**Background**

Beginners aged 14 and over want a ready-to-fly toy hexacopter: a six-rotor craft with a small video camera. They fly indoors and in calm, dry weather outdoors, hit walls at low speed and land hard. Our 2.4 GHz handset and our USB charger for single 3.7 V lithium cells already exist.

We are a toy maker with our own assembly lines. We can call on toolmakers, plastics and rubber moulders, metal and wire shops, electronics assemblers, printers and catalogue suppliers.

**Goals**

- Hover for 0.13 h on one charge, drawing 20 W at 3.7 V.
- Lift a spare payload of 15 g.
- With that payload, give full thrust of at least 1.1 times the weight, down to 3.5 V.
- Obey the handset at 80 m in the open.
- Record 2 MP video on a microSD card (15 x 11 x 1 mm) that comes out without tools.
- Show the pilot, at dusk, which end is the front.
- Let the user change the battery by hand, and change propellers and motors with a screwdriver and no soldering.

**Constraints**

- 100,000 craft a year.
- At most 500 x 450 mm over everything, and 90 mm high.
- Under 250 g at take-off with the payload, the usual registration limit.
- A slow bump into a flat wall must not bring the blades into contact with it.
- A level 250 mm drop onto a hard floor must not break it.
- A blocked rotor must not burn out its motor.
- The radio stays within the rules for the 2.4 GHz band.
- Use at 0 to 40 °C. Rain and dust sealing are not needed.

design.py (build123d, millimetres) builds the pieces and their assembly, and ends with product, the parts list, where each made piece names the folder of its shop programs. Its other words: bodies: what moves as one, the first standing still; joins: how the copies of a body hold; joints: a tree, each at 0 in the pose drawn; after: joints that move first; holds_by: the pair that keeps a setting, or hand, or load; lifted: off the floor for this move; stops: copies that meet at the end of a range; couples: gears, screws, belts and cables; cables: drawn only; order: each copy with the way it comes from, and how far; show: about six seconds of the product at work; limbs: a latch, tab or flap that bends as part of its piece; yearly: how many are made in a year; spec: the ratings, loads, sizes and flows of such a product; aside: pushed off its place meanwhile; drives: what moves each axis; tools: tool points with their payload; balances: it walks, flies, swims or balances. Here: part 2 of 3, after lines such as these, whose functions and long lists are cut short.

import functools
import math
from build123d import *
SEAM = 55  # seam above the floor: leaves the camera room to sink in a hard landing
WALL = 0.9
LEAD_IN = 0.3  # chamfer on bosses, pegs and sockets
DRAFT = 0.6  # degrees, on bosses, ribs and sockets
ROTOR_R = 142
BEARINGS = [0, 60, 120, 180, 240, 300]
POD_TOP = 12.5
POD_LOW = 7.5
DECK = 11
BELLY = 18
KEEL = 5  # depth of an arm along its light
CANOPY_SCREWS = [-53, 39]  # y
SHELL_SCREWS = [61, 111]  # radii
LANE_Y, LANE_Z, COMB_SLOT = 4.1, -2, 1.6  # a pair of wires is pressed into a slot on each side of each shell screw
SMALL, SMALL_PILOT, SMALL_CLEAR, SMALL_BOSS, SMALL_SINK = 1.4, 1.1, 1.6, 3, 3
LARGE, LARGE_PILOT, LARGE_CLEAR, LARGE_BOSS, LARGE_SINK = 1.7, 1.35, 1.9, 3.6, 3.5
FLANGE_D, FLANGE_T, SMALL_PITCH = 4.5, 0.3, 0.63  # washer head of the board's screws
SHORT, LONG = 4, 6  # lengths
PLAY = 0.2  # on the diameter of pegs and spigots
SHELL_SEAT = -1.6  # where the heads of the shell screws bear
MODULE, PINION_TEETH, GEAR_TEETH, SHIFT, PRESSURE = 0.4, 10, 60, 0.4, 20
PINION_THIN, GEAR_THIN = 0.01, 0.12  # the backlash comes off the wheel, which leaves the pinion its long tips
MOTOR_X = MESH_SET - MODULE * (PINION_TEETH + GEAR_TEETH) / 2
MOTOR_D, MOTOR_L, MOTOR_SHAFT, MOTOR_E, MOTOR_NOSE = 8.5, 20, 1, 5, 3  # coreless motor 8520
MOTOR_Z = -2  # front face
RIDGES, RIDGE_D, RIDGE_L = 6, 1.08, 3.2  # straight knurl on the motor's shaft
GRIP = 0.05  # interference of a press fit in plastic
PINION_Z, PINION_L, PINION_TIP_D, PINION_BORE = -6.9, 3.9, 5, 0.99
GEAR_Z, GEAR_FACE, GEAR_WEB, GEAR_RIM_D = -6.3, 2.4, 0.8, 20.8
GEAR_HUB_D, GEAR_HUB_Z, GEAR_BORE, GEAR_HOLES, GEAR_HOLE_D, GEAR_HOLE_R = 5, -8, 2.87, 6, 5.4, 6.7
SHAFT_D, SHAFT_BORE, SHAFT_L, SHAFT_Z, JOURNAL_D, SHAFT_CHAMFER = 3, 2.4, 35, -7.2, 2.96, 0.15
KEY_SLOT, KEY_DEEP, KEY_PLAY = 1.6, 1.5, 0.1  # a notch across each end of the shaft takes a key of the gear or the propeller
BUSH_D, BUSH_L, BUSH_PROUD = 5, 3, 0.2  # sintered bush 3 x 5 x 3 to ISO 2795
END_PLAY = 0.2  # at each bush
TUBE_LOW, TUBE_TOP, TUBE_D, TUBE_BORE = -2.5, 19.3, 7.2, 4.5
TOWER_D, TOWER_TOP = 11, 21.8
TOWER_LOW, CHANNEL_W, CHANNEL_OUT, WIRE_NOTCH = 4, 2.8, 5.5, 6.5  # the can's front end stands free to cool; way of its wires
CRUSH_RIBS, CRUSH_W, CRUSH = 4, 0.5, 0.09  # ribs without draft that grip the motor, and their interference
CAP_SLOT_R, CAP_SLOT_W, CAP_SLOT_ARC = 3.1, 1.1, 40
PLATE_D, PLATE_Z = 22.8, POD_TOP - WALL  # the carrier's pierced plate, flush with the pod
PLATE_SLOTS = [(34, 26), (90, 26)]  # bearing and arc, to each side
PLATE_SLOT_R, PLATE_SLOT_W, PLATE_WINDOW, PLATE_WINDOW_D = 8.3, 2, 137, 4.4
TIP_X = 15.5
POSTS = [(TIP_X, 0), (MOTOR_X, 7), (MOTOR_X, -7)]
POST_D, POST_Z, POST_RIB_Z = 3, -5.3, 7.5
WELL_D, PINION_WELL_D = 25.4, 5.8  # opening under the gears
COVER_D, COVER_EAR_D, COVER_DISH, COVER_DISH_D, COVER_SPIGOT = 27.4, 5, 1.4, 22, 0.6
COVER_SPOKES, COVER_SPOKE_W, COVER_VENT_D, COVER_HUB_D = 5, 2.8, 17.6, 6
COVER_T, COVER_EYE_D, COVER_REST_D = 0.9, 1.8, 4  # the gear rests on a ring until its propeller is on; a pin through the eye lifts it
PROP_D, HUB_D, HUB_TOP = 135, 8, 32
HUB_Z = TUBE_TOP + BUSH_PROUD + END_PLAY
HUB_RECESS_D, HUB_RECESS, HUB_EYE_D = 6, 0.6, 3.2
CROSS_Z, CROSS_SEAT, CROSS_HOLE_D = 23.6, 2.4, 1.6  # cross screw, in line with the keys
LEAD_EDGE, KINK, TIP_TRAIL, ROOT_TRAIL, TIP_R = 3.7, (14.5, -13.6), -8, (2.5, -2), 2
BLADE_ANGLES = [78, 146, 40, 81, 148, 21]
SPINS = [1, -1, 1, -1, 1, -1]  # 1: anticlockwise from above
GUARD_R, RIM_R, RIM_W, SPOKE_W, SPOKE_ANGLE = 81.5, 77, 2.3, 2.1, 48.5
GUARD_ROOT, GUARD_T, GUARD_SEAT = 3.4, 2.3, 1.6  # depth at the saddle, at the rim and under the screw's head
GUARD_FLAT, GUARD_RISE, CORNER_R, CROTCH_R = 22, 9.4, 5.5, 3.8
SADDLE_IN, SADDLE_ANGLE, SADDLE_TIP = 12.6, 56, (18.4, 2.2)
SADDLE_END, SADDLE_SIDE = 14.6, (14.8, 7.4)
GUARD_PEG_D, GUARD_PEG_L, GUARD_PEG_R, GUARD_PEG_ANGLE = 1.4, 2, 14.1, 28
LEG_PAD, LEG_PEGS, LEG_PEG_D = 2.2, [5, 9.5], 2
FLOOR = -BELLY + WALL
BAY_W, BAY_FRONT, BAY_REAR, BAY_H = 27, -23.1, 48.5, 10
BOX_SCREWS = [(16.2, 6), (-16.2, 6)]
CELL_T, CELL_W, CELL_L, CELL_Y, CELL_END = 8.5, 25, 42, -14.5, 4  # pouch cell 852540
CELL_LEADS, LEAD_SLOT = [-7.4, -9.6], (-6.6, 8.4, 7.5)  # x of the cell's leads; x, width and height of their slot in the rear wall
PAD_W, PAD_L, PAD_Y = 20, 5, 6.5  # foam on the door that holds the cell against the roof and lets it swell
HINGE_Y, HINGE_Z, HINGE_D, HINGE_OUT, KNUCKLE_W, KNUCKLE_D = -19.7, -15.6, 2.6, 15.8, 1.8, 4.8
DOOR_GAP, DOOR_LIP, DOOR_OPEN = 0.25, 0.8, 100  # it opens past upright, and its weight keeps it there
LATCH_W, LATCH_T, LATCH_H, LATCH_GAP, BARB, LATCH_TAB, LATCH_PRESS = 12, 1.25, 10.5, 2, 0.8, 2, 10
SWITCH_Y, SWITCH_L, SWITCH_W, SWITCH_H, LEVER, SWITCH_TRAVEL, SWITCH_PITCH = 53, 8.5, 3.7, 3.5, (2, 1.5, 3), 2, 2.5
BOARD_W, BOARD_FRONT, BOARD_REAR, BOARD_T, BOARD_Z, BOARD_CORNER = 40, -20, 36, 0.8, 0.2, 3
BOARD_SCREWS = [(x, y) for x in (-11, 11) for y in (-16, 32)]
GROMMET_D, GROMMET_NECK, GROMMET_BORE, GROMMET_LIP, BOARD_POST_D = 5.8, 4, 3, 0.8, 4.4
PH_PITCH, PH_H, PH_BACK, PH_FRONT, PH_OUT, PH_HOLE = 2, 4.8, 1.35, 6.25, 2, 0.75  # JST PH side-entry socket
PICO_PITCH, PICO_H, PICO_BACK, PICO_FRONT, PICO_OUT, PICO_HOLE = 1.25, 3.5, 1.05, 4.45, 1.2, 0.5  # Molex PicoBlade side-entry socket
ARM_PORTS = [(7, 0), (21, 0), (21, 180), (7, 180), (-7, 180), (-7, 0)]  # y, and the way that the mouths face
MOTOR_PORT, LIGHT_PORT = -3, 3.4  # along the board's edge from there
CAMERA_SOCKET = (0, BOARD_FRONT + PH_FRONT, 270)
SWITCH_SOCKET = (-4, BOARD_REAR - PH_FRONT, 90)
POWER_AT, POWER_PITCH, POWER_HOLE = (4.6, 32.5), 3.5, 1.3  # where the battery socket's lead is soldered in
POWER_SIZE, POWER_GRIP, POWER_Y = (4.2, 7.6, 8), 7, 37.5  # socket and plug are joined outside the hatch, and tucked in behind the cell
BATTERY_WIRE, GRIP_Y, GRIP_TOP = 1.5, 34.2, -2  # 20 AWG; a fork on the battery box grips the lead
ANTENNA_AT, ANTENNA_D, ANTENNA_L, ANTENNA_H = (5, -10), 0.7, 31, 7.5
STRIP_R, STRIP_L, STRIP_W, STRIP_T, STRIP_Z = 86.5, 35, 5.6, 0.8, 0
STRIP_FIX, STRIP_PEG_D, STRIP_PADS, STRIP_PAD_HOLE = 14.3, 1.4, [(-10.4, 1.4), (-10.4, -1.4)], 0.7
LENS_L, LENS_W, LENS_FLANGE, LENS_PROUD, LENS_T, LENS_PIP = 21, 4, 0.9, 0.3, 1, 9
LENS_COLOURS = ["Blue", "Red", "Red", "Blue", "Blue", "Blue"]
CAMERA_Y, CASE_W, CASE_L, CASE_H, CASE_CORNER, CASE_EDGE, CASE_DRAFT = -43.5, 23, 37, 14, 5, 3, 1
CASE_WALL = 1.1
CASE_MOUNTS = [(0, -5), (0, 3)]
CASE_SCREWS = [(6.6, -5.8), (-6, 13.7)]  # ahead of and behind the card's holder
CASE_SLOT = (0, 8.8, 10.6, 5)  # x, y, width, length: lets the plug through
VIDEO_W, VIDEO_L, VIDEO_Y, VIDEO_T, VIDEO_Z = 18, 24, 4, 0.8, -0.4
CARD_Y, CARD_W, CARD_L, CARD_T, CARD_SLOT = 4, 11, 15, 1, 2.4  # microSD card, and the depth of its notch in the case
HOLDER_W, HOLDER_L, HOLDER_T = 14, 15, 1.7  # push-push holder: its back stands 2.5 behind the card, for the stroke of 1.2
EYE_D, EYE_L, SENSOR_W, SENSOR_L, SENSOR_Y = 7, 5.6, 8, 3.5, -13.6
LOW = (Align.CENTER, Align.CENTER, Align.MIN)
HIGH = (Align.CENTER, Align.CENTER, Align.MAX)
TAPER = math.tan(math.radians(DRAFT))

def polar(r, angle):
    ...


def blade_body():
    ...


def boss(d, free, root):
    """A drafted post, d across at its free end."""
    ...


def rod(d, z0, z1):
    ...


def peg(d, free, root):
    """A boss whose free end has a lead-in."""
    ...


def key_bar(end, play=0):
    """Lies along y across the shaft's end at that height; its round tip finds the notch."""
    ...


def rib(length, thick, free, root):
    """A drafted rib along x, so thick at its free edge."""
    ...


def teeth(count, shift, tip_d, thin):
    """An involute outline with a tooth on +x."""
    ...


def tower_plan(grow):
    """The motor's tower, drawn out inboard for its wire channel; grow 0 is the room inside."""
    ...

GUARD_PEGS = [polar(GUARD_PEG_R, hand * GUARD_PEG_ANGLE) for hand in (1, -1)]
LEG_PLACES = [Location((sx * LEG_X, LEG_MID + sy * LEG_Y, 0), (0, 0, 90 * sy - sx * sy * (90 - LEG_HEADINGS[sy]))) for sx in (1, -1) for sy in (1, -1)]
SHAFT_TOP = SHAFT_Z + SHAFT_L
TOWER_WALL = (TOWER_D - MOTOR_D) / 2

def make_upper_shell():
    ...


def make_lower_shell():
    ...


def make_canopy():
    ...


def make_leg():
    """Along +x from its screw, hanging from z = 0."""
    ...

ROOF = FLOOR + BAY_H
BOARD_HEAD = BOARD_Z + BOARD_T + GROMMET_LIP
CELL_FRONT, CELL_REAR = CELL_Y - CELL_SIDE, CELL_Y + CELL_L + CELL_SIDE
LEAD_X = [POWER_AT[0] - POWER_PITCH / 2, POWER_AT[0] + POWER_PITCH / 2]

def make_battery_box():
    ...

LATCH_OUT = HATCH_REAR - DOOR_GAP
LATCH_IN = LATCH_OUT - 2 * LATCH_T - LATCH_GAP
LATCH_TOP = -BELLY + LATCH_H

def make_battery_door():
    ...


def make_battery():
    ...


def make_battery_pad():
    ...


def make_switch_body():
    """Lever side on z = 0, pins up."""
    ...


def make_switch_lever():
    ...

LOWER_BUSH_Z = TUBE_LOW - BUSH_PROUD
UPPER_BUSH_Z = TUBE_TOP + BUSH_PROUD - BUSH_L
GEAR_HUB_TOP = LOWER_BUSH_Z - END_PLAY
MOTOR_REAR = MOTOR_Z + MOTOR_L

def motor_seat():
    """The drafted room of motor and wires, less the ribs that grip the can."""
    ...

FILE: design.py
def make_carrier():
    with BuildPart() as tower:
        extrude(tower_plan(TOWER_WALL).moved(Location((0, 0, PLATE_Z))), amount=TOWER_TOP - PLATE_Z, taper=DRAFT)
        fillet(tower.edges().group_by(Axis.Z)[-1], 0.5)
    with BuildPart() as carrier:
        with BuildSketch(Plane.XY.offset(PLATE_Z)):
            Circle(PLATE_D / 2)
            for bearing, arc in PLATE_SLOTS:
                for hand in (1, -1):
                    SlotArc(Edge.make_circle(PLATE_SLOT_R, start_angle=hand * bearing - arc / 2, end_angle=hand * bearing + arc / 2), PLATE_SLOT_W, mode=Mode.SUBTRACT)
            with Locations(*[polar(PLATE_SLOT_R - 0.4, hand * PLATE_WINDOW) for hand in (1, -1)]):
                Circle(PLATE_WINDOW_D / 2, mode=Mode.SUBTRACT)
        extrude(amount=WALL)
        chamfer(carrier.edges().group_by(Axis.Z)[-1].sort_by(SortBy.LENGTH)[-1], LEAD_IN)
        # shaft tube and motor tower, drafted both ways from the plate
        for end in (TUBE_LOW, TUBE_TOP):
            add(Solid.make_cone(TUBE_D / 2, TUBE_D / 2 - abs(end - PLATE_Z) * TAPER, abs(end - PLATE_Z), Plane((0, 0, PLATE_Z), z_dir=(0, 0, math.copysign(1, end - PLATE_Z)))))
        add(tower.part)
        extrude(tower_plan(TOWER_WALL).moved(Location((0, 0, PLATE_Z))), amount=TOWER_LOW - PLATE_Z, taper=DRAFT)
        with Locations(*POSTS):
            add(peg(POST_D, POST_Z, PLATE_Z))
        with Locations((TIP_X / 2 + 1, 0)):
            add(rib(TIP_X - 3, WALL, POST_RIB_Z, PLATE_Z))
        with Locations((MOTOR_X / 2 + 0.8, 0)):
            add(rib(-MOTOR_X - 7.6, WALL, TOWER_LOW, PLATE_Z))
        with Locations(*[(x, math.copysign(TOWER_D / 2 + 0.3, y)) for x, y in POSTS[1:]]):
            add(rib(1.8, 1.8, TOWER_LOW, PLATE_Z))
        # bush seats: each bush is trapped between its shoulder and a hub
        add(boss(TUBE_BORE - 0.2, UPPER_BUSH_Z, LOWER_BUSH_Z + BUSH_L), mode=Mode.SUBTRACT)
        for z in (LOWER_BUSH_Z, UPPER_BUSH_Z):
            add(rod(BUSH_D - GRIP, z, z + BUSH_L), mode=Mode.SUBTRACT)
        with Locations((0, 0, TUBE_LOW), Location((0, 0, TUBE_TOP), (180, 0, 0))):
            Cone(BUSH_D / 2 + 0.2, BUSH_D / 2 - 0.1, 0.3, align=LOW, mode=Mode.SUBTRACT)
        # motor seat with its shoulder, wire channel and vented cap
        add(motor_seat(), mode=Mode.SUBTRACT)
        extrude(tower_plan(-0.1).moved(Location((0, 0, MOTOR_REAR))), amount=TOWER_TOP - WALL - MOTOR_REAR, taper=DRAFT, mode=Mode.SUBTRACT)
        with Locations((MOTOR_X, 0)):  # stops for the motor's rear rim
            with PolarLocations(MOTOR_D / 2 - 0.2, CRUSH_RIBS, 180 / CRUSH_RIBS):
                add(rib(1.2, WALL, MOTOR_REAR, TOWER_TOP - WALL))
        with BuildSketch(Plane.XY.offset(WIRE_NOTCH)):  # notch that lets the wires into the arm
            with Locations((MOTOR_X - CHANNEL_OUT, 0)):
                Rectangle(CHANNEL_W + 0.6, CHANNEL_W + 0.6, rotation=45)
        extrude(amount=TOWER_LOW - WIRE_NOTCH - 1, taper=-DRAFT, mode=Mode.SUBTRACT)
        with BuildSketch(Plane.XY.offset(TOWER_TOP)):
            with Locations((MOTOR_X, 0)):
                with PolarLocations(0, 4):
                    SlotArc(Edge.make_circle(CAP_SLOT_R, start_angle=-CAP_SLOT_ARC / 2, end_angle=CAP_SLOT_ARC / 2), CAP_SLOT_W)
        extrude(amount=-WALL, taper=-DRAFT, mode=Mode.SUBTRACT)
        with Locations(*POSTS):
            add(boss(SMALL_PILOT - 0.04, -POD_LOW - COVER_T + LONG + 0.8, POST_Z), mode=Mode.SUBTRACT)
        with Locations(POSTS[0]):
            add(boss(LARGE_PILOT - 0.04, POD_TOP + GUARD_SEAT - LONG - 0.8, PLATE_Z), mode=Mode.SUBTRACT)
    return carrier.part


def make_gear_cover():
    """Its seat on z = 0."""
    with BuildPart() as cover:
        with BuildSketch() as plan:
            Circle(COVER_D / 2)
            with Locations(*POSTS):
                Circle(COVER_EAR_D / 2)
            with Locations((MOTOR_X, 0)):
                Rectangle(COVER_EAR_D, 2 * POSTS[1][1])
                Circle(PINION_WELL_D / 2 + 1)
            fillet([v for v in plan.vertices() if abs(math.hypot(v.X, v.Y) - COVER_D / 2) < 0.01 and abs(v.Y) > 0.1], 3)
        extrude(amount=-COVER_T)
        with Locations((0, 0, -COVER_T)):
            Cone(COVER_DISH_D / 2 - 1.5, COVER_DISH_D / 2 + 0.5, COVER_DISH, align=HIGH)
        Cone(COVER_DISH_D / 2 - 1.8, COVER_DISH_D / 2 + 0.2, COVER_DISH, align=HIGH, mode=Mode.SUBTRACT)
        with BuildSketch():  # spigot, open at the pinion
            Circle((WELL_D - PLAY) / 2)
            Circle((WELL_D - PLAY) / 2 - WALL, mode=Mode.SUBTRACT)
            with Locations((MOTOR_X, 0)):
                Rectangle(PINION_WELL_D + 2, PINION_WELL_D + 2, mode=Mode.SUBTRACT)
        extrude(amount=COVER_SPIGOT)
        chamfer(cover.edges().group_by(Axis.Z)[-1].filter_by(GeomType.CIRCLE).group_by(SortBy.RADIUS)[-1], LEAD_IN)
        add(rod(COVER_REST_D, -COVER_DISH, GEAR_HUB_Z + POD_LOW - 2 * END_PLAY))
        Hole(COVER_EYE_D / 2)
        with BuildSketch() as vents:
            Circle(COVER_VENT_D / 2)
            Circle(COVER_HUB_D / 2, mode=Mode.SUBTRACT)
            with PolarLocations(COVER_VENT_D / 2, COVER_SPOKES):
                Rectangle(COVER_VENT_D, COVER_SPOKE_W, mode=Mode.SUBTRACT)
            fillet(vents.vertices(), 0.5)
        extrude(amount=-COVER_T - COVER_DISH, mode=Mode.SUBTRACT)
        with Locations(*POSTS):
            Hole(SMALL_CLEAR / 2)
    return cover.part


def make_main_gear():
    with BuildPart() as gear:
        extrude(teeth(GEAR_TEETH, -SHIFT, MODULE * (GEAR_TEETH + 2 - 2 * SHIFT), GEAR_THIN).moved(Location((0, 0, GEAR_Z))), amount=GEAR_FACE)
        relief = (GEAR_FACE - GEAR_WEB) / 2
        for z in (GEAR_Z, GEAR_Z + GEAR_FACE - relief):
            add(rod(GEAR_RIM_D, z, z + relief), mode=Mode.SUBTRACT)
        for end in (GEAR_HUB_Z, GEAR_HUB_TOP):
            add(rod(GEAR_HUB_D, end, GEAR_Z + GEAR_FACE / 2))
        with PolarLocations(GEAR_HOLE_R, GEAR_HOLES):
            Hole(GEAR_HOLE_D / 2, SHAFT_L)
        add(rod(GEAR_BORE, SHAFT_Z, GEAR_HUB_TOP).cut(key_bar(SHAFT_Z, KEY_PLAY)), mode=Mode.SUBTRACT)  # the shaft is pressed down to this floor, over the key
        chamfer(gear.edges().group_by(Axis.Z)[-1].sort_by(SortBy.LENGTH)[0], LEAD_IN)
    return gear.part


def make_pinion():
    with BuildPart() as pinion:
        extrude(teeth(PINION_TEETH, SHIFT, PINION_TIP_D, PINION_THIN), amount=PINION_L)
        add(rod(PINION_BORE, 0, PINION_L), mode=Mode.SUBTRACT)
        chamfer(pinion.edges().filter_by(GeomType.CIRCLE).sort_by(Axis.Z)[-1], 0.2)
    return pinion.part


def make_rotor_shaft():
    """Gear end on z = 0."""
    with BuildPart() as shaft:
        with BuildSketch(Plane.XZ) as section:
            Polygon((SHAFT_BORE / 2, 0), (JOURNAL_D / 2, 0), (JOURNAL_D / 2, SHAFT_L), (SHAFT_BORE / 2, SHAFT_L), align=None)
            chamfer(section.vertices().group_by(Axis.X)[-1], SHAFT_CHAMFER)
        revolve(axis=Axis.Z)
        for end in (0, SHAFT_L):
            add(key_bar(end), mode=Mode.SUBTRACT)
        with Locations(Location((0, 0, CROSS_Z - SHAFT_Z), (90, 0, 0))):
            Cylinder(CROSS_HOLE_D / 2, 2 * SHAFT_D, mode=Mode.SUBTRACT)
    return shaft.part


def make_bush():
    with BuildPart() as bush:
        Cylinder(BUSH_D / 2, BUSH_L, align=LOW)
        Hole(SHAFT_D / 2 + 0.005)
        chamfer(bush.edges().filter_by(GeomType.CIRCLE), 0.15)
    return bush.part


def make_motor_can():
    """Front face on z = 0, shaft down."""
    with BuildPart() as can:
        Cylinder(MOTOR_D / 2, MOTOR_L, align=LOW)
        fillet(can.edges().group_by(Axis.Z)[0], 0.4)
        chamfer(can.edges().group_by(Axis.Z)[-1], 0.15)
        Cylinder(MOTOR_NOSE / 2, 0.5, align=HIGH)
        add(rod(MOTOR_D - 1, MOTOR_L - 0.4, MOTOR_L), mode=Mode.SUBTRACT)
        add(rod(MOTOR_SHAFT + 0.06, -1, MOTOR_L - 2.9), mode=Mode.SUBTRACT)
    return can.part


def make_motor_shaft():
    with BuildPart() as shaft:
        add(rod(MOTOR_SHAFT, -MOTOR_E, MOTOR_L - 3))
        chamfer(shaft.edges().group_by(Axis.Z)[0], 0.1)
        with BuildSketch(Plane.XY.offset(0.4 - MOTOR_E)):
            with PolarLocations(RIDGE_D / 2 - 0.1, RIDGES):
                RegularPolygon(0.1, 4)
        extrude(amount=RIDGE_L)
    return shaft.part


def make_propeller_a():
    """Turns anticlockwise from above; blades along x, cross screw from +y."""
    with BuildPart() as blade:
        with BuildSketch(Plane.XY.offset(HUB_Z)) as plan:
            Polygon((ROOT_TRAIL[0], LEAD_EDGE - 1), ROOT_TRAIL, KINK, (PROP_D / 2, TIP_TRAIL), (PROP_D / 2, LEAD_EDGE), (HUB_D / 2, LEAD_EDGE), align=None)
            fillet(plan.vertices().group_by(Axis.X)[-1], TIP_R)
            fillet(plan.vertices().sort_by(Axis.Y)[0], 1)
        extrude(amount=HUB_TOP)
        add(blade_body(), mode=Mode.INTERSECT)
    waist = HUB_TOP - 3
    with BuildPart() as propeller:
        with Locations((0, 0, waist)):
            Cone(HUB_D / 2 - 0.3, HUB_D / 2, waist - HUB_Z, align=HIGH)
            Cone(HUB_D / 2, HUB_D / 2 - 0.05, HUB_TOP - waist, align=LOW)
        with PolarLocations(0, 2):
            add(blade.part)
        add(rod(SHAFT_D, HUB_Z, SHAFT_TOP).cut(key_bar(SHAFT_TOP, KEY_PLAY)), mode=Mode.SUBTRACT)  # seated on the shaft's end and its key, the hub has its cross hole in line
        add(boss(HUB_EYE_D, SHAFT_TOP + WALL, HUB_TOP), mode=Mode.SUBTRACT)
        add(rod(HUB_RECESS_D, HUB_TOP - HUB_RECESS, HUB_TOP), mode=Mode.SUBTRACT)
        with Locations((0, 0, HUB_Z)):
            Cone(SHAFT_D / 2 + 0.3, SHAFT_D / 2 - 0.1, 0.4, align=LOW, mode=Mode.SUBTRACT)
        with Locations(Location((0, 0, CROSS_Z), (-90, 0, 0))):
            add(rod(SMALL_PILOT, -HUB_D, HUB_D).fuse(rod(SMALL_SINK, CROSS_SEAT, HUB_D)), mode=Mode.SUBTRACT)
    return propeller.part


def make_propeller_b():
    with BuildPart() as propeller:
        add(mirror(make_propeller_a(), about=Plane.XZ, mode=Mode.PRIVATE))
    return propeller.part


def guard_dish():
    """The dished sheet that spokes and rim lie in: deep at the saddle, thin at the rim."""
    edge = GUARD_R + 3
    with BuildPart() as dish:
        with BuildSketch(Plane.XZ):
            with BuildLine():
                for root, rim in ((0, GUARD_RISE), (GUARD_ROOT, GUARD_RISE + GUARD_T)):
                    Line((0, root), (GUARD_FLAT, root))
                    TangentArc((GUARD_FLAT, root), (edge, rim), tangent=(1, 0))
                Line((0, 0), (0, GUARD_ROOT))
                Line((edge, GUARD_RISE), (edge, GUARD_RISE + GUARD_T))
            make_face()
        revolve(axis=Axis.Z)
    return dish.part.rotate(Axis.Z, 180)


def guard_sector(half_width, radius):
    """The fan between the outer spokes, whose edges lie half_width outside their middles."""
    apex = -half_width / math.sin(math.radians(SPOKE_ANGLE))
    with BuildSketch() as sector:
        with Locations((GUARD_R - RIM_R, 0)):
            Circle(radius)
        with Locations((apex, 0)):
            Polygon((0, 0), polar(2 * GUARD_R, -SPOKE_ANGLE), polar(2 * GUARD_R, SPOKE_ANGLE), align=None, mode=Mode.INTERSECT)
    return sector.sketch


def make_guard():
    """About the rotor's axis, its saddle on z = 0."""
    with BuildSketch() as openings:
        add(guard_sector(-SPOKE_W / 2, RIM_R - RIM_W))
        Rectangle(2 * GUARD_R, SPOKE_W, mode=Mode.SUBTRACT)
        fillet([v for v in openings.vertices() if v.X > GUARD_FLAT], CROTCH_R)
    with BuildPart() as guard:
        with BuildSketch(Plane.XY.offset(-1)) as plan:
            add(guard_sector(SPOKE_W / 2, RIM_R))
            fillet([v for v in plan.vertices() if abs(v.Y) > GUARD_FLAT], CORNER_R)
            add(openings.sketch, mode=Mode.SUBTRACT)
            with BuildLine():  # saddle, shaped like the pod's tip
                for hand in (1, -1):
                    end = polar(SADDLE_END, hand * SADDLE_ANGLE)
                    Line((0, 0), end)
                    ThreePointArc(end, (SADDLE_SIDE[0], hand * SADDLE_SIDE[1]), (SADDLE_TIP[0] + 0.6, hand * SADDLE_TIP[1]))
                Line((SADDLE_TIP[0] + 0.6, -SADDLE_TIP[1]), (SADDLE_TIP[0] + 0.6, SADDLE_TIP[1]))
            make_face()
            Circle(SADDLE_IN, mode=Mode.SUBTRACT)
            with Locations((TIP_X, 0)):
                Circle(LARGE_CLEAR / 2, mode=Mode.SUBTRACT)
        extrude(amount=2 * GUARD_RISE)
        add(guard_dish(), mode=Mode.INTERSECT)
        with Locations((TIP_X, 0)):
            add(rod(LARGE_SINK, GUARD_SEAT, GUARD_ROOT), mode=Mode.SUBTRACT)
        with Locations(*GUARD_PEGS):
            Cone(GUARD_PEG_D / 2 - 0.1, GUARD_PEG_D / 2, GUARD_PEG_L, align=HIGH)
    return guard.part


# ================================================================ boards, lights and plugs
def socket_place(socket):
    x, y, mouth = socket
    return Location((x, y, 0), (0, 0, mouth))


def socket_pins(count, pitch=PH_PITCH):
    return [(0, pitch * (k - (count - 1) / 2)) for k in range(count)]


def edge_sockets(across, front):
    """x, y and mouth of a socket at each arm's port, flush with the board's edge."""
    return [(hand * (BOARD_W / 2 - front), y + hand * across, mouth) for y, mouth in ARM_PORTS for hand in [-1 if mouth else 1]]


MOTOR_SOCKETS, LIGHT_SOCKETS = edge_sockets(MOTOR_PORT, PH_FRONT), edge_sockets(LIGHT_PORT, PICO_FRONT)


def make_main_board():
    with BuildPart() as board:
        with BuildSketch():
            with Locations((0, (BOARD_FRONT + BOARD_REAR) / 2)):
                RectangleRounded(BOARD_W, BOARD_REAR - BOARD_FRONT, BOARD_CORNER)
        extrude(amount=BOARD_T)
        with Locations(*BOARD_SCREWS):
            Hole(GROMMET_NECK / 2)
        for socket, count in [*((s, 2) for s in MOTOR_SOCKETS), (CAMERA_SOCKET, 4), (SWITCH_SOCKET, 2)]:
            with Locations(socket_place(socket)):
                with Locations(*socket_pins(count)):
                    Hole(PH_HOLE / 2)
        with Locations(*map(socket_place, LIGHT_SOCKETS)):
            with Locations(*socket_pins(2, PICO_PITCH)):
                Hole(PICO_HOLE / 2)
        with Locations(POWER_AT):
            with GridLocations(POWER_PITCH, 0, 2, 1):
                Hole(POWER_HOLE / 2)
        with Locations(ANTENNA_AT):
            Hole(ANTENNA_D / 2 + 0.1)
    return board.part


def make_light_strip():
    """Bare board, its lamp side up; it is fitted face down."""
    with BuildPart() as strip:
        with BuildSketch():
            RectangleRounded(STRIP_L, STRIP_W, 1)
        extrude(amount=STRIP_T)
        with GridLocations(2 * STRIP_FIX, 0, 2, 1):
            Hole(SMALL_CLEAR / 2)
        with Locations(*STRIP_PADS):
            Hole(STRIP_PAD_HOLE / 2)
    return strip.part


def make_lens():
    """The flange's seat on z = 0."""
    with BuildPart() as lens:
        with BuildSketch():
            SlotOverall(LENS_L + 2 * LENS_FLANGE, LENS_W + 2 * LENS_FLANGE)
        extrude(amount=LENS_T)
        with BuildSketch():
            SlotOverall(LENS_L, LENS_W)
        extrude(amount=-WALL - LENS_PROUD)
        fillet(lens.edges().group_by(Axis.Z)[0], 0.3)
        with BuildSketch(Plane.XY.offset(LENS_T)):  # cored out, so that the lamps shine through an even wall
            SlotOverall(2 * LENS_PIP - 2.4, LENS_W - 2 * LENS_T + 0.2)
        extrude(amount=-WALL - LENS_PROUD, mode=Mode.SUBTRACT)
        with GridLocations(2 * LENS_PIP, 0, 2, 1):  # pips that the strip bears on
            add(boss(1.3, STRIP_Z + KEEL - WALL, LENS_T / 2))
    return lens.part


def make_grommet():
    with BuildPart() as grommet:
        add(rod(GROMMET_NECK, 0, BOARD_T))
        for z in (-GROMMET_LIP, BOARD_T):
            add(rod(GROMMET_D, z, z + GROMMET_LIP))
        Hole(GROMMET_BORE / 2)
    return grommet.part


def ph_socket(count):
    """Mouth toward +x, pins through z = 0."""
    width = PH_PITCH * count + 1.9
    with BuildPart() as socket:
        with Locations(((PH_FRONT - PH_BACK) / 2, 0)):
            Box(PH_FRONT + PH_BACK, width, PH_H, align=LOW)
        with Locations((PH_FRONT - 2.4, 0, 0.6)):
            Box(4.8, width - 1.2, PH_H - 1.2, align=LOW, mode=Mode.SUBTRACT)
            Box(4.8, width - 4, PH_H, align=LOW, mode=Mode.SUBTRACT)  # keyway
        with Locations(*socket_pins(count)):
            Box(0.5, 0.5, 2.5, align=HIGH)
    return socket.part


def ph_plug(count):
    width = PH_PITCH * count + 1.9
    with BuildPart() as plug:
        with Locations((PH_FRONT - 2.4, 0, 0.6)):
            Box(4.8, width - 1.2 + GRIP, PH_H - 1.2, align=LOW)
            Box(4.8, width - 4.2, PH_H - 0.6, align=LOW)  # key
        chamfer(plug.faces().sort_by(Axis.X)[0].edges().filter_by(Axis.Z), 0.3)
        with Locations((PH_FRONT + PH_OUT / 2, 0, 0.3)):
            Box(PH_OUT, width - 0.1, PH_H - 0.3, align=LOW)
    return plug.part


def make_socket_4():
    return ph_socket(4)


def make_plug_4():
    return ph_plug(4)


def make_socket_2():
    return ph_socket(2)


def make_plug_2():
    return ph_plug(2)


def make_light_socket():
    """Mouth toward +x, pins through z = 0."""
    with BuildPart() as socket:
        with Locations(((PICO_FRONT - PICO_BACK) / 2, 0)):
            Box(PICO_FRONT + PICO_BACK, PICO_PITCH + 3, PICO_H, align=LOW)
        with Locations((PICO_FRONT - 1.5, 0, 0.5)):
            Box(3, PICO_PITCH + 2, PICO_H - 1, align=LOW, mode=Mode.SUBTRACT)
            Box(3, PICO_PITCH, PICO_H, align=LOW, mode=Mode.SUBTRACT)  # keyway
        with Locations(*socket_pins(2, PICO_PITCH)):
            Box(0.3, 0.3, 2.3, align=HIGH)
    return socket.part


def make_light_plug():
    with BuildPart() as plug:
        with Locations((PICO_FRONT - 1.5, 0, 0.5)):
            Box(3, PICO_PITCH + 2 + GRIP, PICO_H - 1, align=LOW)
            Box(3, PICO_PITCH - PLAY, PICO_H - 0.5, align=LOW)  # key
        chamfer(plug.faces().sort_by(Axis.X)[0].edges().filter_by(Axis.Z), LEAD_IN)
        with Locations((PICO_FRONT + PICO_OUT / 2, 0, 0.3)):
            Box(PICO_OUT, PICO_PITCH + 3, PICO_H - 0.3, align=LOW)
    return plug.part


def power_plan(inset):
    """Outline of the polarised battery plug: one end is bevelled."""
    with BuildSketch() as plan:
        Rectangle(POWER_SIZE[0] - 2 * inset, POWER_SIZE[1] - 2 * inset)
        chamfer(plan.vertices().group_by(Axis.Y)[0], 1.2 - inset / 2)
    return plan.sketch


def make_battery_socket():
    """Its lead leaves at z = 0; the mouth faces down."""
    with BuildPart() as socket:
        extrude(power_plan(0), amount=POWER_SIZE[2], dir=(0, 0, -1))
        extrude(power_plan(0.6).moved(Location((0, 0, -3.5))), amount=POWER_SIZE[2], dir=(0, 0, -1), mode=Mode.SUBTRACT)
    return socket.part


def make_battery_plug():
    with BuildPart() as plug:
        extrude(power_plan(0.6 - GRIP / 2).moved(Location((0, 0, -3.5))), amount=POWER_SIZE[2] - 3.5, dir=(0, 0, -1))
        chamfer(plug.edges().group_by(Axis.Z)[-1], LEAD_IN)
        extrude(power_plan(0).moved(Location((0, 0, -POWER_SIZE[2]))), amount=POWER_GRIP, dir=(0, 0, -1))
    return plug.part


def make_antenna():
    """Quarter-wave wire: up from the board, then toward the nose."""
    with BuildPart() as antenna:
        with BuildLine():
            FilletPolyline((0, 0, -BOARD_T - 0.6), (0, 0, ANTENNA_H), (0, ANTENNA_H - ANTENNA_L - 1, ANTENNA_H), radius=2.5)
        with BuildSketch(Plane.XY.offset(-BOARD_T - 0.6)):
            Circle(ANTENNA_D / 2)
        sweep()
    return antenna.part


# ================================================================ camera
def case_body(side, wall):
    """Half of the camera's case above (1) or below (-1) its seam; with wall, the room inside."""
    with BuildPart() as body:
        with BuildSketch():
            RectangleRounded(CASE_W - 2 * wall, CASE_L - 2 * wall, CASE_CORNER - wall)
        extrude(amount=side * (CASE_H / 2 - wall), taper=CASE_DRAFT)
        edge = (CASE_EDGE if side < 0 else 1.8) - wall
        fillet(body.edges().group_by(Axis.Z)[-1 if side > 0 else 0], edge)
    return body.part


def case_half(side):
    with BuildPart() as half:
        add(case_body(side, 0))
        add(case_body(side, CASE_WALL), mode=Mode.SUBTRACT)
        root = side * (CASE_H - CASE_WALL) / 2
        with Locations((0, SENSOR_Y + SENSOR_L / 2)):  # pocket for the lens module
            add(rib(SENSOR_W + PLAY + 2 * CASE_WALL, SENSOR_L + PLAY + 2 * CASE_WALL, side * (SENSOR_W / 2 - 1.2), root).cut(
                Solid.make_box(SENSOR_W + PLAY, SENSOR_L + PLAY, SENSOR_W, Plane((-(SENSOR_W + PLAY) / 2, -(SENSOR_L + PLAY) / 2, -SENSOR_W / 2))),
                boss(SENSOR_L - 0.8, side * (CASE_H / 2 - CASE_WALL), 0).moved(Location((2, 0))), boss(SENSOR_L - 0.8, side * (CASE_H / 2 - CASE_WALL), 0).moved(Location((-2, 0)))))
        with Locations(Location((0, SENSOR_Y + 0.5, 0), (90, 0, 0))):
            Cylinder((EYE_D + PLAY) / 2, 2 * EYE_L, align=LOW, mode=Mode.SUBTRACT)
    return half.part


def make_camera_top():
    with BuildPart() as top:
        add(case_half(1))
        with Locations(*CASE_SCREWS):
            add(boss(SMALL_BOSS, VIDEO_Z + VIDEO_T, (CASE_H - WALL) / 2))
            add(rod(SMALL_PILOT, 0, VIDEO_Z - 1 + LONG + 0.6), mode=Mode.SUBTRACT)
        with BuildSketch(Plane.XY.offset(CASE_H / 2)):
            with Locations(*CASE_MOUNTS):
                Circle(SMALL_CLEAR / 2)
            with Locations(CASE_SLOT[:2]):
                RectangleRounded(*CASE_SLOT[2:], 0.5)
        extrude(amount=-2 * WALL, mode=Mode.SUBTRACT)
    return top.part


def card_notch():
    with BuildPart() as notch:
        with Locations((-CASE_W / 2, CARD_Y)):
            Box(3 * CASE_WALL, CARD_W + 0.8, CARD_SLOT, align=HIGH)
    return notch.part


def make_camera_bottom():
    with BuildPart() as bottom:
        add(case_half(-1))
        with Locations(*CASE_SCREWS):
            add(boss(SMALL_SINK + 2 * CASE_WALL + 0.2, VIDEO_Z, CASE_WALL - CASE_H / 2 - 0.1))
            add(boss(SMALL_SINK, VIDEO_Z - 1, -CASE_H).fuse(rod(SMALL_CLEAR, VIDEO_Z - 1, 0)), mode=Mode.SUBTRACT)
        with BuildSketch(Plane.XY.offset(-CASE_H / 2)):  # vents
            with Locations((0, VIDEO_Y)):
                with GridLocations(0, 3.4, 1, 3):
                    SlotOverall(6, 1.4)
        extrude(amount=2 * WALL, mode=Mode.SUBTRACT)
        add(card_notch(), mode=Mode.SUBTRACT)
    return bottom.part


def make_video_board():
    with BuildPart() as board:
        with BuildSketch():
            with Locations((0, VIDEO_Y)):
                RectangleRounded(VIDEO_W, VIDEO_L, 1.5)
        extrude(amount=VIDEO_T)
        with Locations(*CASE_SCREWS):
            Hole(SMALL_CLEAR / 2)
        with Locations((0, VIDEO_Y - 3, VIDEO_T)):  # video chip
            Box(8, 8, 1, align=LOW)
        with Locations((-1, VIDEO_Y - VIDEO_L / 2 + 1.8, VIDEO_T)):  # ribbon socket
            Box(10, 3, 1.2, align=LOW)
        with Locations(((HOLDER_L - VIDEO_W) / 2, CARD_Y, 0)):  # push-push holder
            Box(HOLDER_L, HOLDER_W, HOLDER_T, align=HIGH)
        with Locations(((CARD_L - CASE_W) / 2, CARD_Y, -0.3)):  # its card, flush with the case
            Box(CARD_L, CARD_W, CARD_T, align=HIGH)
    return board.part


def make_lens_module():
    """Looks along -y from its sensor block."""
    with BuildPart() as module:
        with Locations((0, SENSOR_L / 2)):
            Box(SENSOR_W, SENSOR_L, SENSOR_W)
        with Locations(Location((0, 0, 0), (90, 0, 0))):
            Cylinder(EYE_D / 2, EYE_L, align=LOW)
            with Locations((0, 0, EYE_L)):
                Cone(1, EYE_D / 2 - 1, 0.8, align=HIGH, mode=Mode.SUBTRACT)
    return module.part


def screw(d, length):
    """Pan-head self-tapping screw with a cross recess; the head bears on z = 0."""
    head_d, head_h = round(1.9 * d, 1), 0.83 * d
    with BuildPart() as part:
        Cylinder(head_d / 2, head_h, align=LOW)
        fillet(part.edges().group_by(Axis.Z)[-1], 0.3 * d)
        Cylinder(d / 2, length - 0.8 * d, align=HIGH)
        with Locations((0, 0, 0.8 * d - length)):
            Cone(0.15, d / 2, 0.8 * d, align=HIGH)
        with Locations((0, 0, head_h)):
            with PolarLocations(0, 2, angular_range=180):
                Box(1.1 * d, 0.25 * d, 0.5 * d, align=HIGH, mode=Mode.SUBTRACT)
    return part.part


def make_short_screw():
    return screw(SMALL, SHORT)


def make_long_screw():
    return screw(SMALL, LONG)


def make_flanged_screw():
    with BuildPart() as part:
        add(screw(SMALL, LONG))
        Cylinder(FLANGE_D / 2, FLANGE_T, align=LOW)
    return part.part


def make_large_screw():
    return screw(LARGE, LONG)


# ================================================================ places
FRAME = Location((0, 0, SEAM))
ARMS = [FRAME * Location((0, 0, 0), (0, 0, bearing)) for bearing in BEARINGS]
PODS = [arm * Location((ROTOR_R, 0, 0)) for arm in ARMS]
ROTORS = [pod * Location((0, 0, 0), (0, 0, angle - bearing)) for pod, angle, bearing in zip(PODS, BLADE_ANGLES, BEARINGS)]
PINION_ANGLES = [(180 - (angle - bearing) * GEAR_TEETH) / PINION_TEETH for angle, bearing in zip(BLADE_ANGLES, BEARINGS)]
CROSS_SCREWS = [rotor * Location((0, spin * CROSS_SEAT, CROSS_Z), (-90 * spin, 0, 0)) for rotor, spin in zip(ROTORS, SPINS)]
LEGS = [FRAME * Location((0, 0, -BELLY)) * place for place in LEG_PLACES]
BOARD = FRAME * Location((0, 0, BOARD_Z))
BOARD_TOP = BOARD * Location((0, 0, BOARD_T))
MOTOR_PLUGS, LIGHT_PLUGS = ([BOARD_TOP * socket_place(socket) for socket in sockets] for sockets in (MOTOR_SOCKETS, LIGHT_SOCKETS))
CAMERA_PLUG, SWITCH_PLUG = BOARD_TOP * socket_place(CAMERA_SOCKET), BOARD_TOP * socket_place(SWITCH_SOCKET)
POWER_X, POWER_Z = (POWER_SIZE[2] + POWER_GRIP) / 2, FLOOR + POWER_SIZE[0] / 2 + 0.1
POWER_PLUG = FRAME * Location((-POWER_X, POWER_Y, POWER_Z), (0, -90, 0))
SWITCH = FRAME * Location((0, SWITCH_Y, FLOOR))
CAMERA = FRAME * Location((0, CAMERA_Y, -BELLY - CASE_H / 2))
UPWARD = (180, 0, 0)  # a screw that is driven from below

if __name__ == "__main__":
    carrier, cover, guard, leg, bush = make_carrier(), make_gear_cover(), make_guard(), make_leg(), make_bush()
    can, motor_shaft, pinion, gear, shaft = make_motor_can(), make_motor_shaft(), make_pinion(), make_main_gear(), make_rotor_shaft()
    propeller_a, propeller_b, strip, lens, grommet = make_propeller_a(), make_propeller_b(), make_light_strip(), make_lens(), make_grommet()
    socket, plug, light_socket, light_plug = make_socket_2(), make_plug_2(), make_light_socket(), make_light_plug()
    short_screw, long_screw, large_screw, flanged_screw = make_short_screw(), make_long_screw(), make_large_screw(), make_flanged_screw()
    assembly = Compound(children=[
        FRAME * make_lower_shell(),  # Lower shell-1
        FRAME * make_upper_shell(),  # Upper shell-1
        FRAME * Location((0, 0, DECK)) * make_canopy(),  # Canopy-1
        *[place * leg for place in LEGS],  # Leg
        *[pod * carrier for pod in PODS],  # Carrier
        *[pod * Location((0, 0, -POD_LOW)) * cover for pod in PODS],  # Gear cover
        *[pod * Location((0, 0, POD_TOP)) * guard for pod in PODS],  # Guard
        *[pod * Location((0, 0, z)) * bush for pod in PODS for z in (LOWER_BUSH_Z, UPPER_BUSH_Z)],  # Bush
        *[pod * Location((MOTOR_X, 0, MOTOR_Z)) * can for pod in PODS],  # Motor can
        *[pod * Location((MOTOR_X, 0, MOTOR_Z)) * motor_shaft for pod in PODS],  # Motor shaft
        *[pod * Location((MOTOR_X, 0, PINION_Z), (0, 0, angle)) * pinion for pod, angle in zip(PODS, PINION_ANGLES)],  # Pinion
        *[rotor * gear for rotor in ROTORS],  # Main gear
        *[rotor * Location((0, 0, SHAFT_Z)) * shaft for rotor in ROTORS],  # Rotor shaft
        *[rotor * propeller_a for rotor in ROTORS[0::2]],  # Propeller A
        *[rotor * propeller_b for rotor in ROTORS[1::2]],  # Propeller B
        FRAME * make_battery_box(),  # Battery box-1
        FRAME * make_battery_door(),  # Battery door-1
        FRAME * Location((0, CELL_Y, ROOF - CELL_T)) * make_battery(),  # Battery-1
        FRAME * Location((0, PAD_Y, FLOOR)) * make_battery_pad(),  # Battery pad-1
        SWITCH * make_switch_body(),  # Switch body-1
        SWITCH * make_switch_lever(),  # Switch lever-1
        BOARD * make_main_board(),  # Main board-1
        *[BOARD * Location(place) * grommet for place in BOARD_SCREWS],  # Grommet
        BOARD_TOP * Location(ANTENNA_AT) * make_antenna(),  # Antenna-1
        *[place * socket for place in MOTOR_PLUGS],  # Motor socket
        *[place * plug for place in MOTOR_PLUGS],  # Motor plug
        *[place * light_socket for place in LIGHT_PLUGS],  # Light socket
        *[place * light_plug for place in LIGHT_PLUGS],  # Light plug
        CAMERA_PLUG * make_socket_4(),  # Socket-1
        CAMERA_PLUG * make_plug_4(),  # Plug-1
        SWITCH_PLUG * socket,  # Switch socket-1
        SWITCH_PLUG * plug,  # Switch plug-1
        POWER_PLUG * make_battery_socket(),  # Battery socket-1
        POWER_PLUG * make_battery_plug(),  # Battery plug-1
        *[arm * Location((STRIP_R, 0, STRIP_Z + STRIP_T), (180, 0, 0)) * strip for arm in ARMS],  # Light strip
        *[arm * Location((STRIP_R, 0, WALL - KEEL)) * lens for arm, colour in zip(ARMS, LENS_COLOURS) if colour == "Blue"],  # Blue lens
        *[arm * Location((STRIP_R, 0, WALL - KEEL)) * lens for arm, colour in zip(ARMS, LENS_COLOURS) if colour == "Red"],  # Red lens
        CAMERA * make_camera_top(),  # Camera top-1
        CAMERA * make_camera_bottom(),  # Camera bottom-1
        CAMERA * Location((0, 0, VIDEO_Z)) * make_video_board(),  # Video board-1
        CAMERA * Location((0, SENSOR_Y, 0)) * make_lens_module(),  # Lens module-1
        *[arm * Location((r, 0, SHELL_SEAT), UPWARD) * long_screw for arm in ARMS for r in SHELL_SCREWS],  # Shell screw
        *[pod * Location((x, y, -POD_LOW - COVER_T), UPWARD) * long_screw for pod in PODS for x, y in POSTS],  # Cover screw
        *[pod * Location((TIP_X, 0, POD_TOP + GUARD_SEAT)) * large_screw for pod in PODS],  # Guard screw
        *[place * long_screw for place in CROSS_SCREWS],  # Propeller screw
        *[place * Location((0, 0, -LEG_PAD), UPWARD) * large_screw for place in LEGS],  # Leg screw
        *[arm * Location((STRIP_R + STRIP_FIX, 0, STRIP_Z + STRIP_T)) * short_screw for arm in ARMS],  # Strip screw
        *[FRAME * Location((x, y, BOARD_HEAD)) * flanged_screw for x, y in BOARD_SCREWS],  # Board screw
        *[FRAME * Location((x, y, -BELLY), UPWARD) * short_screw for x, y in BOX_SCREWS],  # Box screw
        *[FRAME * Location((0, y, DECK - WALL), UPWARD) * short_screw for y in CANOPY_SCREWS],  # Canopy screw
        *[CAMERA * Location((x, y, CASE_H / 2 - CASE_WALL), UPWARD) * short_screw for x, y in CASE_MOUNTS],  # Camera screw
        *[CAMERA * Location((x, y, VIDEO_Z - 1), UPWARD) * long_screw for x, y in CASE_SCREWS],  # Case screw
    ])


# ================================================================ wiring
ARM_WIRE, SIGNAL_WIRE = 0.8, 0.6  # thin-wall 26 AWG to the motors and 30 AWG to the lights; 32 AWG
PLUG_TAIL, PLUG_Z = PH_FRONT + PH_OUT, PH_H / 2
WIRE_Z = BOARD_Z + BOARD_T + PLUG_Z
X, Y, Z, BACK_X, DOWN = (1, 0, 0), (0, 1, 0), (0, 0, 1), (-1, 0, 0), (0, 0, -1)


def spot(place, point=(0, 0, 0)):
    return [round(v, 3) for v in (place * Location(point)).position]


def way(place, direction):
    return [round(b - a, 3) for a, b in zip(spot(place), spot(place, direction))]


def cable(d, colour, *points):
    return {"d": d, "finish": f"{colour} plastic", "through": [["frame", spot(place, point), way(place, direction)] for place, point, direction in points]}


def arm_way(k, plug, tail, pin, lane, radius):
    """From a pin of a plug to the arm's first comb; the wires of a diagonal arm first turn along the hull's side."""
    x, z = tail
    points = [(plug, (x, pin, z), X)]
    if turn := round(math.sin(math.radians(BEARINGS[k] - ARM_PORTS[k][1]))):
        radius += 2 * (turn * lane < 0) - 0.7 * turn * pin
        points.append((plug, (x + radius, pin + turn * radius, z), (0, turn, 0)))
    return points + [(ARMS[k], (SHELL_SCREWS[0] + along, lane + math.copysign(ARM_WIRE / 2, pin), LANE_Z), X) for along in (-2, 2)]


def motor_wire(k, pin):
    """Through both combs on the arm's right, and up the tower's channel."""
    arm, side, motor_r, across = ARMS[k], math.copysign(ARM_WIRE / 2, pin), ROTOR_R + MOTOR_X, (MOTOR_D / 2 + CHANNEL_OUT) / 2
    points = arm_way(k, MOTOR_PLUGS[k], (PLUG_TAIL, PLUG_Z), pin, -LANE_Y, 3.3)
    points += [(arm, (SHELL_SCREWS[1] + 2, side - LANE_Y, LANE_Z), X), (arm, (motor_r - across, side, TOWER_LOW), Z), (arm, (motor_r - across, side, MOTOR_REAR - 0.3), Z),
               (arm, (motor_r - across / 2, side, MOTOR_REAR - 0.3 + across / 2), X), (arm, (motor_r, side, MOTOR_REAR - 0.4), DOWN)]
    return cable(ARM_WIRE, (("black", "white") if SPINS[k] > 0 else ("blue", "red"))[pin > 0], *points)


def light_wire(k, pin):
    """Through the first comb on the arm's left, and down into the strip."""
    pad_r, pad_y, bend = STRIP_R + STRIP_PADS[0][0], math.copysign(STRIP_PADS[0][1], pin), 3.1 * ARM_WIRE
    points = arm_way(k, LIGHT_PLUGS[k], (PICO_FRONT + PICO_OUT, PICO_H / 2), pin, LANE_Y, 3.8)
    points += [(ARMS[k], (pad_r - bend, pad_y, STRIP_Z + STRIP_T + bend), X), (ARMS[k], (pad_r, pad_y, STRIP_Z + STRIP_T), DOWN)]
    return cable(ARM_WIRE, "yellow" if pin < 0 else "green", *points)

def camera_wire(pin, colour):
    drop = (0, CAMERA_Y + CASE_SLOT[1])
    radius = CAMERA_SOCKET[1] - PLUG_TAIL - drop[1]
    return cable(SIGNAL_WIRE, colour, (CAMERA_PLUG, (PLUG_TAIL, pin, PLUG_Z), X), (FRAME, (pin, drop[1], WIRE_Z - radius), DOWN), (CAMERA, (pin, CASE_SLOT[1], VIDEO_Z + VIDEO_T), DOWN))


def switch_wire(pin, terminal):
    return cable(SIGNAL_WIRE, "white", (SWITCH_PLUG, (PLUG_TAIL, pin, PLUG_Z), X), (SWITCH, (terminal, 0, SWITCH_H + 3.2), DOWN))


def socket_wire(hand, colour):
    """The craft's lead, about 40 mm: from the board through the fork, and folded over the bay's roof. Drawn out, it holds the socket 17 to 25 mm outside the hatch."""
    x, bend = LEAD_X[hand > 0], 3.1 * BATTERY_WIRE
    y, top, pin = POWER_AT[1] + 2 * bend + (hand + 1) * 0.9, BOARD_Z - 0.5 - bend, POWER_Y + hand * POWER_PITCH / 2
    return cable(BATTERY_WIRE, colour, (FRAME, (x, POWER_AT[1], BOARD_Z), DOWN), (FRAME, (x, POWER_AT[1] + bend, top), Y), (FRAME, (x - y + POWER_AT[1] + bend, y, top), BACK_X),
                 (FRAME, (1 - POWER_X, y - 1, top), BACK_X), (FRAME, (-POWER_X - bend - 0.2, (y - 1 + pin) / 2, (top + POWER_Z) / 2), (0, pin - y + 1, POWER_Z - top)), (FRAME, (-POWER_X, pin, POWER_Z), X))


def cell_wire(hand, colour):
    """The cell's own lead, over 30 mm: through the slot in the rear wall, and once across the lead space."""
    y, top, pin = CELL_REAR + WALL + BATTERY_WIRE + hand * 0.8, ROOF - BATTERY_WIRE + 0.6, POWER_Y + hand * POWER_PITCH / 2
    return cable(BATTERY_WIRE, colour, (FRAME, (CELL_LEADS[hand > 0], CELL_Y + CELL_L, ROOF - CELL_T / 2), (1, 1, 0)), (FRAME, (-1, y, top - 1.5), (1, 0, 0.3)), (FRAME, (POWER_X - 0.5, y, top), X),
                 (FRAME, (POWER_X + 3.2 * BATTERY_WIRE, (y + pin) / 2, (top + POWER_Z) / 2), (0, pin - y, POWER_Z - top)), (FRAME, (POWER_X, pin, POWER_Z), BACK_X))


# ================================================================ product
SIX = range(1, len(BEARINGS) + 1)
PROPELLERS = [f"Propeller {'A' if spin > 0 else 'B'}-{k // 2 + 1}" for k, spin in enumerate(SPINS)]
SATIN, GLOSS, BLADE_BLACK = "#1e1f21 plastic", "#161618 plastic", "#22272b plastic"
MOTOR = "8520 brushed coreless drone motor, 3.7 V, 2 A, 53500 rpm, with 26 AWG leads and a knurled 1 mm shaft"
PH_SOCKET, PH_PLUG = "JST PH socket S2B-PH-K-S, 2 pins, 2 A", "JST PH plug PHR-2, 2 pins, 2 A"
DOOR_ASIDE = {name: [0, 0, -26] for name in ("Battery door-1", "Battery pad-1")}
SLIDE_SWITCH = "SS12D00-G3 miniature slide switch, 50 V 0.5 A"


def copies(name, count):
    return [f"{name}-{k + 1}" for k in range(count)]


def made(name, material, finish, folder=None):
    return {name: {"folder": folder or name.lower().replace(" ", "_"), "material": material, "finish": finish}}


def bought(name, what, material, finish, grams):
    return {name: {"bought": what, "material": material, "finish": finish, "grams": grams}}


def screws(d, length, *names):
    return {f"{name} screw": {"bought": f"TAPPING {d}x{length}", "finish": "nickel"} for name in names}


def put(names, direction=Z, travel=30):
    return {"put": [names] if isinstance(names, str) else names, "from": list(direction), "travel": travel}


def pod_steps(k):
    return [
        {"group": f"motor {k}", "steps": [{"put": [f"Motor can-{k}", f"Motor shaft-{k}"]}, put(f"Pinion-{k}", DOWN, 8)]},
        {"group": f"pod {k}", "steps": [{"put": [f"Carrier-{k}"]}, put(f"Bush-{2 * k - 1}", DOWN, 8), put(f"Bush-{2 * k}", Z, 8), put(f"@motor {k}", DOWN)]},
        put(f"@pod {k}"),
    ]


def shaft_steps(k):
    return [{"group": f"geared shaft {k}", "steps": [{"put": [f"Main gear-{k}"]}, put(f"Rotor shaft-{k}", Z, 10)]}, put(f"@geared shaft {k}", DOWN, 40)]


PORTS = [*((f"Motor plug-{k}", f"Motor socket-{k}", MOTOR_PLUGS[k - 1]) for k in SIX), *((f"Light plug-{k}", f"Light socket-{k}", LIGHT_PLUGS[k - 1]) for k in SIX),
         ("Plug-1", "Socket-1", CAMERA_PLUG), ("Switch plug-1", "Switch socket-1", SWITCH_PLUG)]


product = {
    "name": "Toy hexacopter camera drone",
    "yearly": 100000,
    "balances": True,
    "pieces": {
        **made("Lower shell", "PP", SATIN),
        **made("Upper shell", "PP", SATIN),
        **made("Canopy", "ABS", GLOSS),
        **made("Leg", "PP", SATIN),
        **made("Carrier", "ABS", GLOSS),
        **made("Gear cover", "PP", SATIN),
        **made("Guard", "PP", SATIN),
        **made("Pinion", "PA6", "white plastic"),
        **made("Main gear", "acetal (POM)", "#2a2a2c plastic"),
        **made("Rotor shaft", "stainless steel 304", "stainless steel"),
        **made("Propeller A", "PP", BLADE_BLACK),
        **made("Propeller B", "PP", BLADE_BLACK),
        **made("Battery box", "PP", SATIN),
        **made("Battery door", "ABS", SATIN),
        **made("Main board", "FR4", "green"),
        **made("Light strip", "FR4", "white"),
        **made("Blue lens", "PC", "#2f62e0 clear plastic", "lens"),
        **made("Red lens", "PC", "#d8281e clear plastic", "lens"),
        **made("Camera top", "ABS", SATIN),
        **made("Camera bottom", "ABS", SATIN),
        **bought("Motor can", MOTOR, "steel, nickel plated", "nickel", 4.8),
        **bought("Motor shaft", MOTOR, "stainless steel", "steel", 0.15),
        **bought("Bush", "sintered bronze bush 3 x 5 x 3, oiled", "sintered bronze", "bronze", 0.25),
        **bought("Battery", "lithium polymer pouch cell 852540, 3.7 V, 750 mAh, 25 C, with 15 A protection board and PTC thermistor as its fuse", "foil pouch, lithium polymer", "silver foil", 18.5),
        **bought("Battery pad", "self-adhesive foam pad 20 x 5 x 2.4, squeezed to 1.5", "foam", "grey foam", 0.02),
        **bought("Switch body", SLIDE_SWITCH, "zinc steel", "zinc steel", 0.24),
        **bought("Switch lever", SLIDE_SWITCH, "pom", "black plastic", 0.03),
        **bought("Grommet", "rubber grommet 3 x 4 x 5.8 for a 0.8 panel, 2.8 long, squeezed to 2.4", "rubber", "black rubber", 0.05),
        **bought("Antenna", "2.4 GHz wire antenna, 31 mm", "copper", "white plastic", 0.05),
        **bought("Motor socket", PH_SOCKET, "nylon", "white plastic", 0.16),
        **bought("Motor plug", PH_PLUG, "nylon", "white plastic", 0.08),
        **bought("Light socket", "Molex PicoBlade socket 53048-0210, 2 pins, 1 A", "nylon", "white plastic", 0.07),
        **bought("Light plug", "Molex PicoBlade plug 51021-0200, 2 pins, 1 A", "nylon", "white plastic", 0.03),
        **bought("Socket", "JST PH socket S4B-PH-K-S, 4 pins, 2 A", "nylon", "white plastic", 0.28),
        **bought("Plug", "JST PH plug PHR-4, 4 pins, 2 A", "nylon", "white plastic", 0.14),
        **bought("Switch socket", PH_SOCKET, "nylon", "white plastic", 0.16),
        **bought("Switch plug", PH_PLUG, "nylon", "white plastic", 0.08),
        **bought("Battery socket", "polarised in-line battery socket, 2 pins of 1.5 mm, 15 A", "nylon", "red plastic", 0.3),
        **bought("Battery plug", "polarised in-line battery plug, 2 pins of 1.5 mm, 15 A", "nylon", "red plastic", 0.35),
        **bought("Video board", "2 MP video recorder module with push-push microSD holder and card, 3.7 V 0.2 A", "FR4", "blue plastic", 1.8),
        **bought("Lens module", "2 MP camera module 8 x 8 with lens and ribbon", "plastic and glass", "black plastic", 0.6),
        "Board screw": {"bought": "washer-head self-tapping screw PWA 1.4 x 6, flange 4.5", "material": "steel, nickel plated", "finish": "nickel", "grams": 0.13,
                        "threads": [{"male": True, "d": SMALL, "pitch": -SMALL_PITCH, "from": [0, 0, 0], "to": [0, 0, -LONG]}]},
        **screws(SMALL, LONG, "Shell", "Cover", "Propeller", "Case"),
        **screws(SMALL, SHORT, "Strip", "Box", "Canopy", "Camera"),
        **screws(LARGE, LONG, "Guard", "Leg"),
    },
    "bodies": {
        "frame": ["Lower shell-1"],
        **{f"rotor {k}": [f"Rotor shaft-{k}", f"Main gear-{k}", PROPELLERS[k - 1], f"Propeller screw-{k}"] for k in SIX},
        **{f"motor {k}": [f"Motor shaft-{k}", f"Pinion-{k}"] for k in SIX},
        "door": ["Battery door-1", "Battery pad-1"],
        "switch": ["Switch lever-1"],
    },
    "joins": [
        *[[f"Bush-{2 * k - end}", f"Carrier-{k}", "press"] for k in SIX for end in (0, 1)],
        *[[f"Motor can-{k}", f"Carrier-{k}", "press"] for k in SIX],
        *[[f"Pinion-{k}", f"Motor shaft-{k}", "press"] for k in SIX],
        *[[f"Main gear-{k}", f"Rotor shaft-{k}", "press"] for k in SIX],
        *[[name, "Main board-1", "solder"] for name in [*(socket for _, socket, _ in PORTS), "Antenna-1"]],
        ["Battery pad-1", "Battery door-1", "glue"],
        *[[plug, socket, "press"] for plug, socket, _ in PORTS],
        ["Battery plug-1", "Battery socket-1", "press"],
    ],
    "joints": [
        *[{"name": f"rotor {k}", "type": "hinge", "on": "frame", "moves": f"rotor {k}", "at": spot(PODS[k - 1]), "axis": [0, 0, SPINS[k - 1]]} for k in SIX],
        *[{"name": f"motor {k}", "type": "hinge", "on": "frame", "moves": f"motor {k}", "at": spot(PODS[k - 1], (MOTOR_X, 0, 0)), "axis": [0, 0, SPINS[k - 1]]} for k in SIX],
        {"name": "door", "type": "hinge", "on": "frame", "moves": "door", "at": spot(FRAME, (0, HINGE_Y, HINGE_Z)), "axis": [-1, 0, 0], "range": [0, DOOR_OPEN],
         "after": {"latch": LATCH_PRESS}, "holds_by": ["latch", "Lower shell-1"], "lifted": True},
        {"name": "switch", "type": "slide", "on": "frame", "moves": "switch", "at": spot(SWITCH), "axis": [1, 0, 0], "range": [0, SWITCH_TRAVEL], "holds_by": ["Switch lever-1", "Switch body-1"]},
    ],
    "limbs": [{"name": "latch", "of": "Battery door-1", "box": [[-LATCH_W / 2 - 0.5, (LATCH_IN + LATCH_OUT) / 2, -BELLY - LATCH_TAB - 1], [LATCH_W / 2 + 0.5, BAY_REAR, LATCH_TOP]],
               "at": spot(FRAME, (0, (LATCH_IN + LATCH_OUT) / 2, LATCH_TOP - 0.6)), "axis": [-1, 0, 0], "range": [0, LATCH_PRESS]}],
    "stops": [
        {"joint": "door", "at": 0, "between": ["Battery door-1", "Battery box-1"]},
        {"joint": "door", "at": DOOR_OPEN, "between": ["Battery door-1", "Lower shell-1"]},
        *[{"joint": "switch", "at": end, "between": ["Switch lever-1", "Switch body-1"]} for end in (0, SWITCH_TRAVEL)],
    ],
    "couples": [{"follows": f"motor {k}", "drive": f"rotor {k}", "ratio": -GEAR_TEETH / PINION_TEETH, "between": [f"Pinion-{k}", f"Main gear-{k}"]} for k in SIX],
    # 0.66 mN m an ampere, less 0.18 A idle, through 6 : 1 at 90%: 4 mN m at 1.3 A, and over 6 mN m at the board's limit of 2 A, which turns the rotor at 6,300 rpm on a fresh cell.
    # The six rotors then lift 330 g; at 3.7 V they lift 270 g, and at 3.5 V 250 g. Hovering asks 3.6 mN m and 1.2 A of each.
    "drives": [{"joint": f"rotor {k}", "by": [f"Motor can-{k}", f"Motor shaft-{k}"], "rated": 0.004, "peak": 0.006, "speed": 36000, "brake": False} for k in SIX],
    "tools": [{"on": "Camera bottom-1", "at": spot(CAMERA, (0, 0, -CASE_H / 2)), "payload_kg": 0.015}],
    # Rails
    #   BAT, 3.7 V, 5.6 A in hover and 12.5 A at most: the cell (19 A), by its own lead, the 15 A in-line plug and the socket's lead, which is soldered in at J10.
    #   VSW, 3.7 V, 12.5 A: BAT through the main transistor Q8. The slide switch, on plug J8, works its gate and so cuts motors, lights, camera and logic.
    #   +3V0, 3.0 V, 50 mA: regulator U4 behind transistor Q9, which the slide switch works too, for the controller U1, the gyro and accelerometer U2 and the radio U3, with its antenna at J9.
    # Loads
    #   Motors 1 to 6, 2 A each at most: transistors Q1 to Q6 with diodes D1 to D6, plugs J1 to J6 (2 A), two wires through each arm.
    #     The controller reads shunts R21 to R26 and holds each motor to 2 A. A blocked one draws 1.9 A a volt, a turning one under 0.6: over 1 A a volt for 0.3 s, all six stop.
    #   Light strips 1 to 6, 26 mA each: transistor Q7, plugs J11 to J16, two wires through each arm.
    #   Video board, 0.2 A: VSW, ground, plug J7, four wires through the belly; a ribbon goes on to the lens module.
    "cables": [
        *[motor_wire(k - 1, pin) for k in SIX for _, pin in socket_pins(2)],
        *[light_wire(k - 1, pin) for k in SIX for _, pin in socket_pins(2, PICO_PITCH)],
        *[camera_wire(pin, colour) for (_, pin), colour in zip(socket_pins(4), ("red", "yellow", "white", "black"))],
        cable(0.2, "orange", (CAMERA, (0, SENSOR_Y + SENSOR_L, 1), Y), (CAMERA, (0, VIDEO_Y - VIDEO_L / 2 + 0.3, 1), Y)),
        switch_wire(1, 0),
        switch_wire(-1, SWITCH_PITCH),
        *[wire(hand, colour) for wire in (socket_wire, cell_wire) for hand, colour in ((-1, "red"), (1, "black"))],
    ],
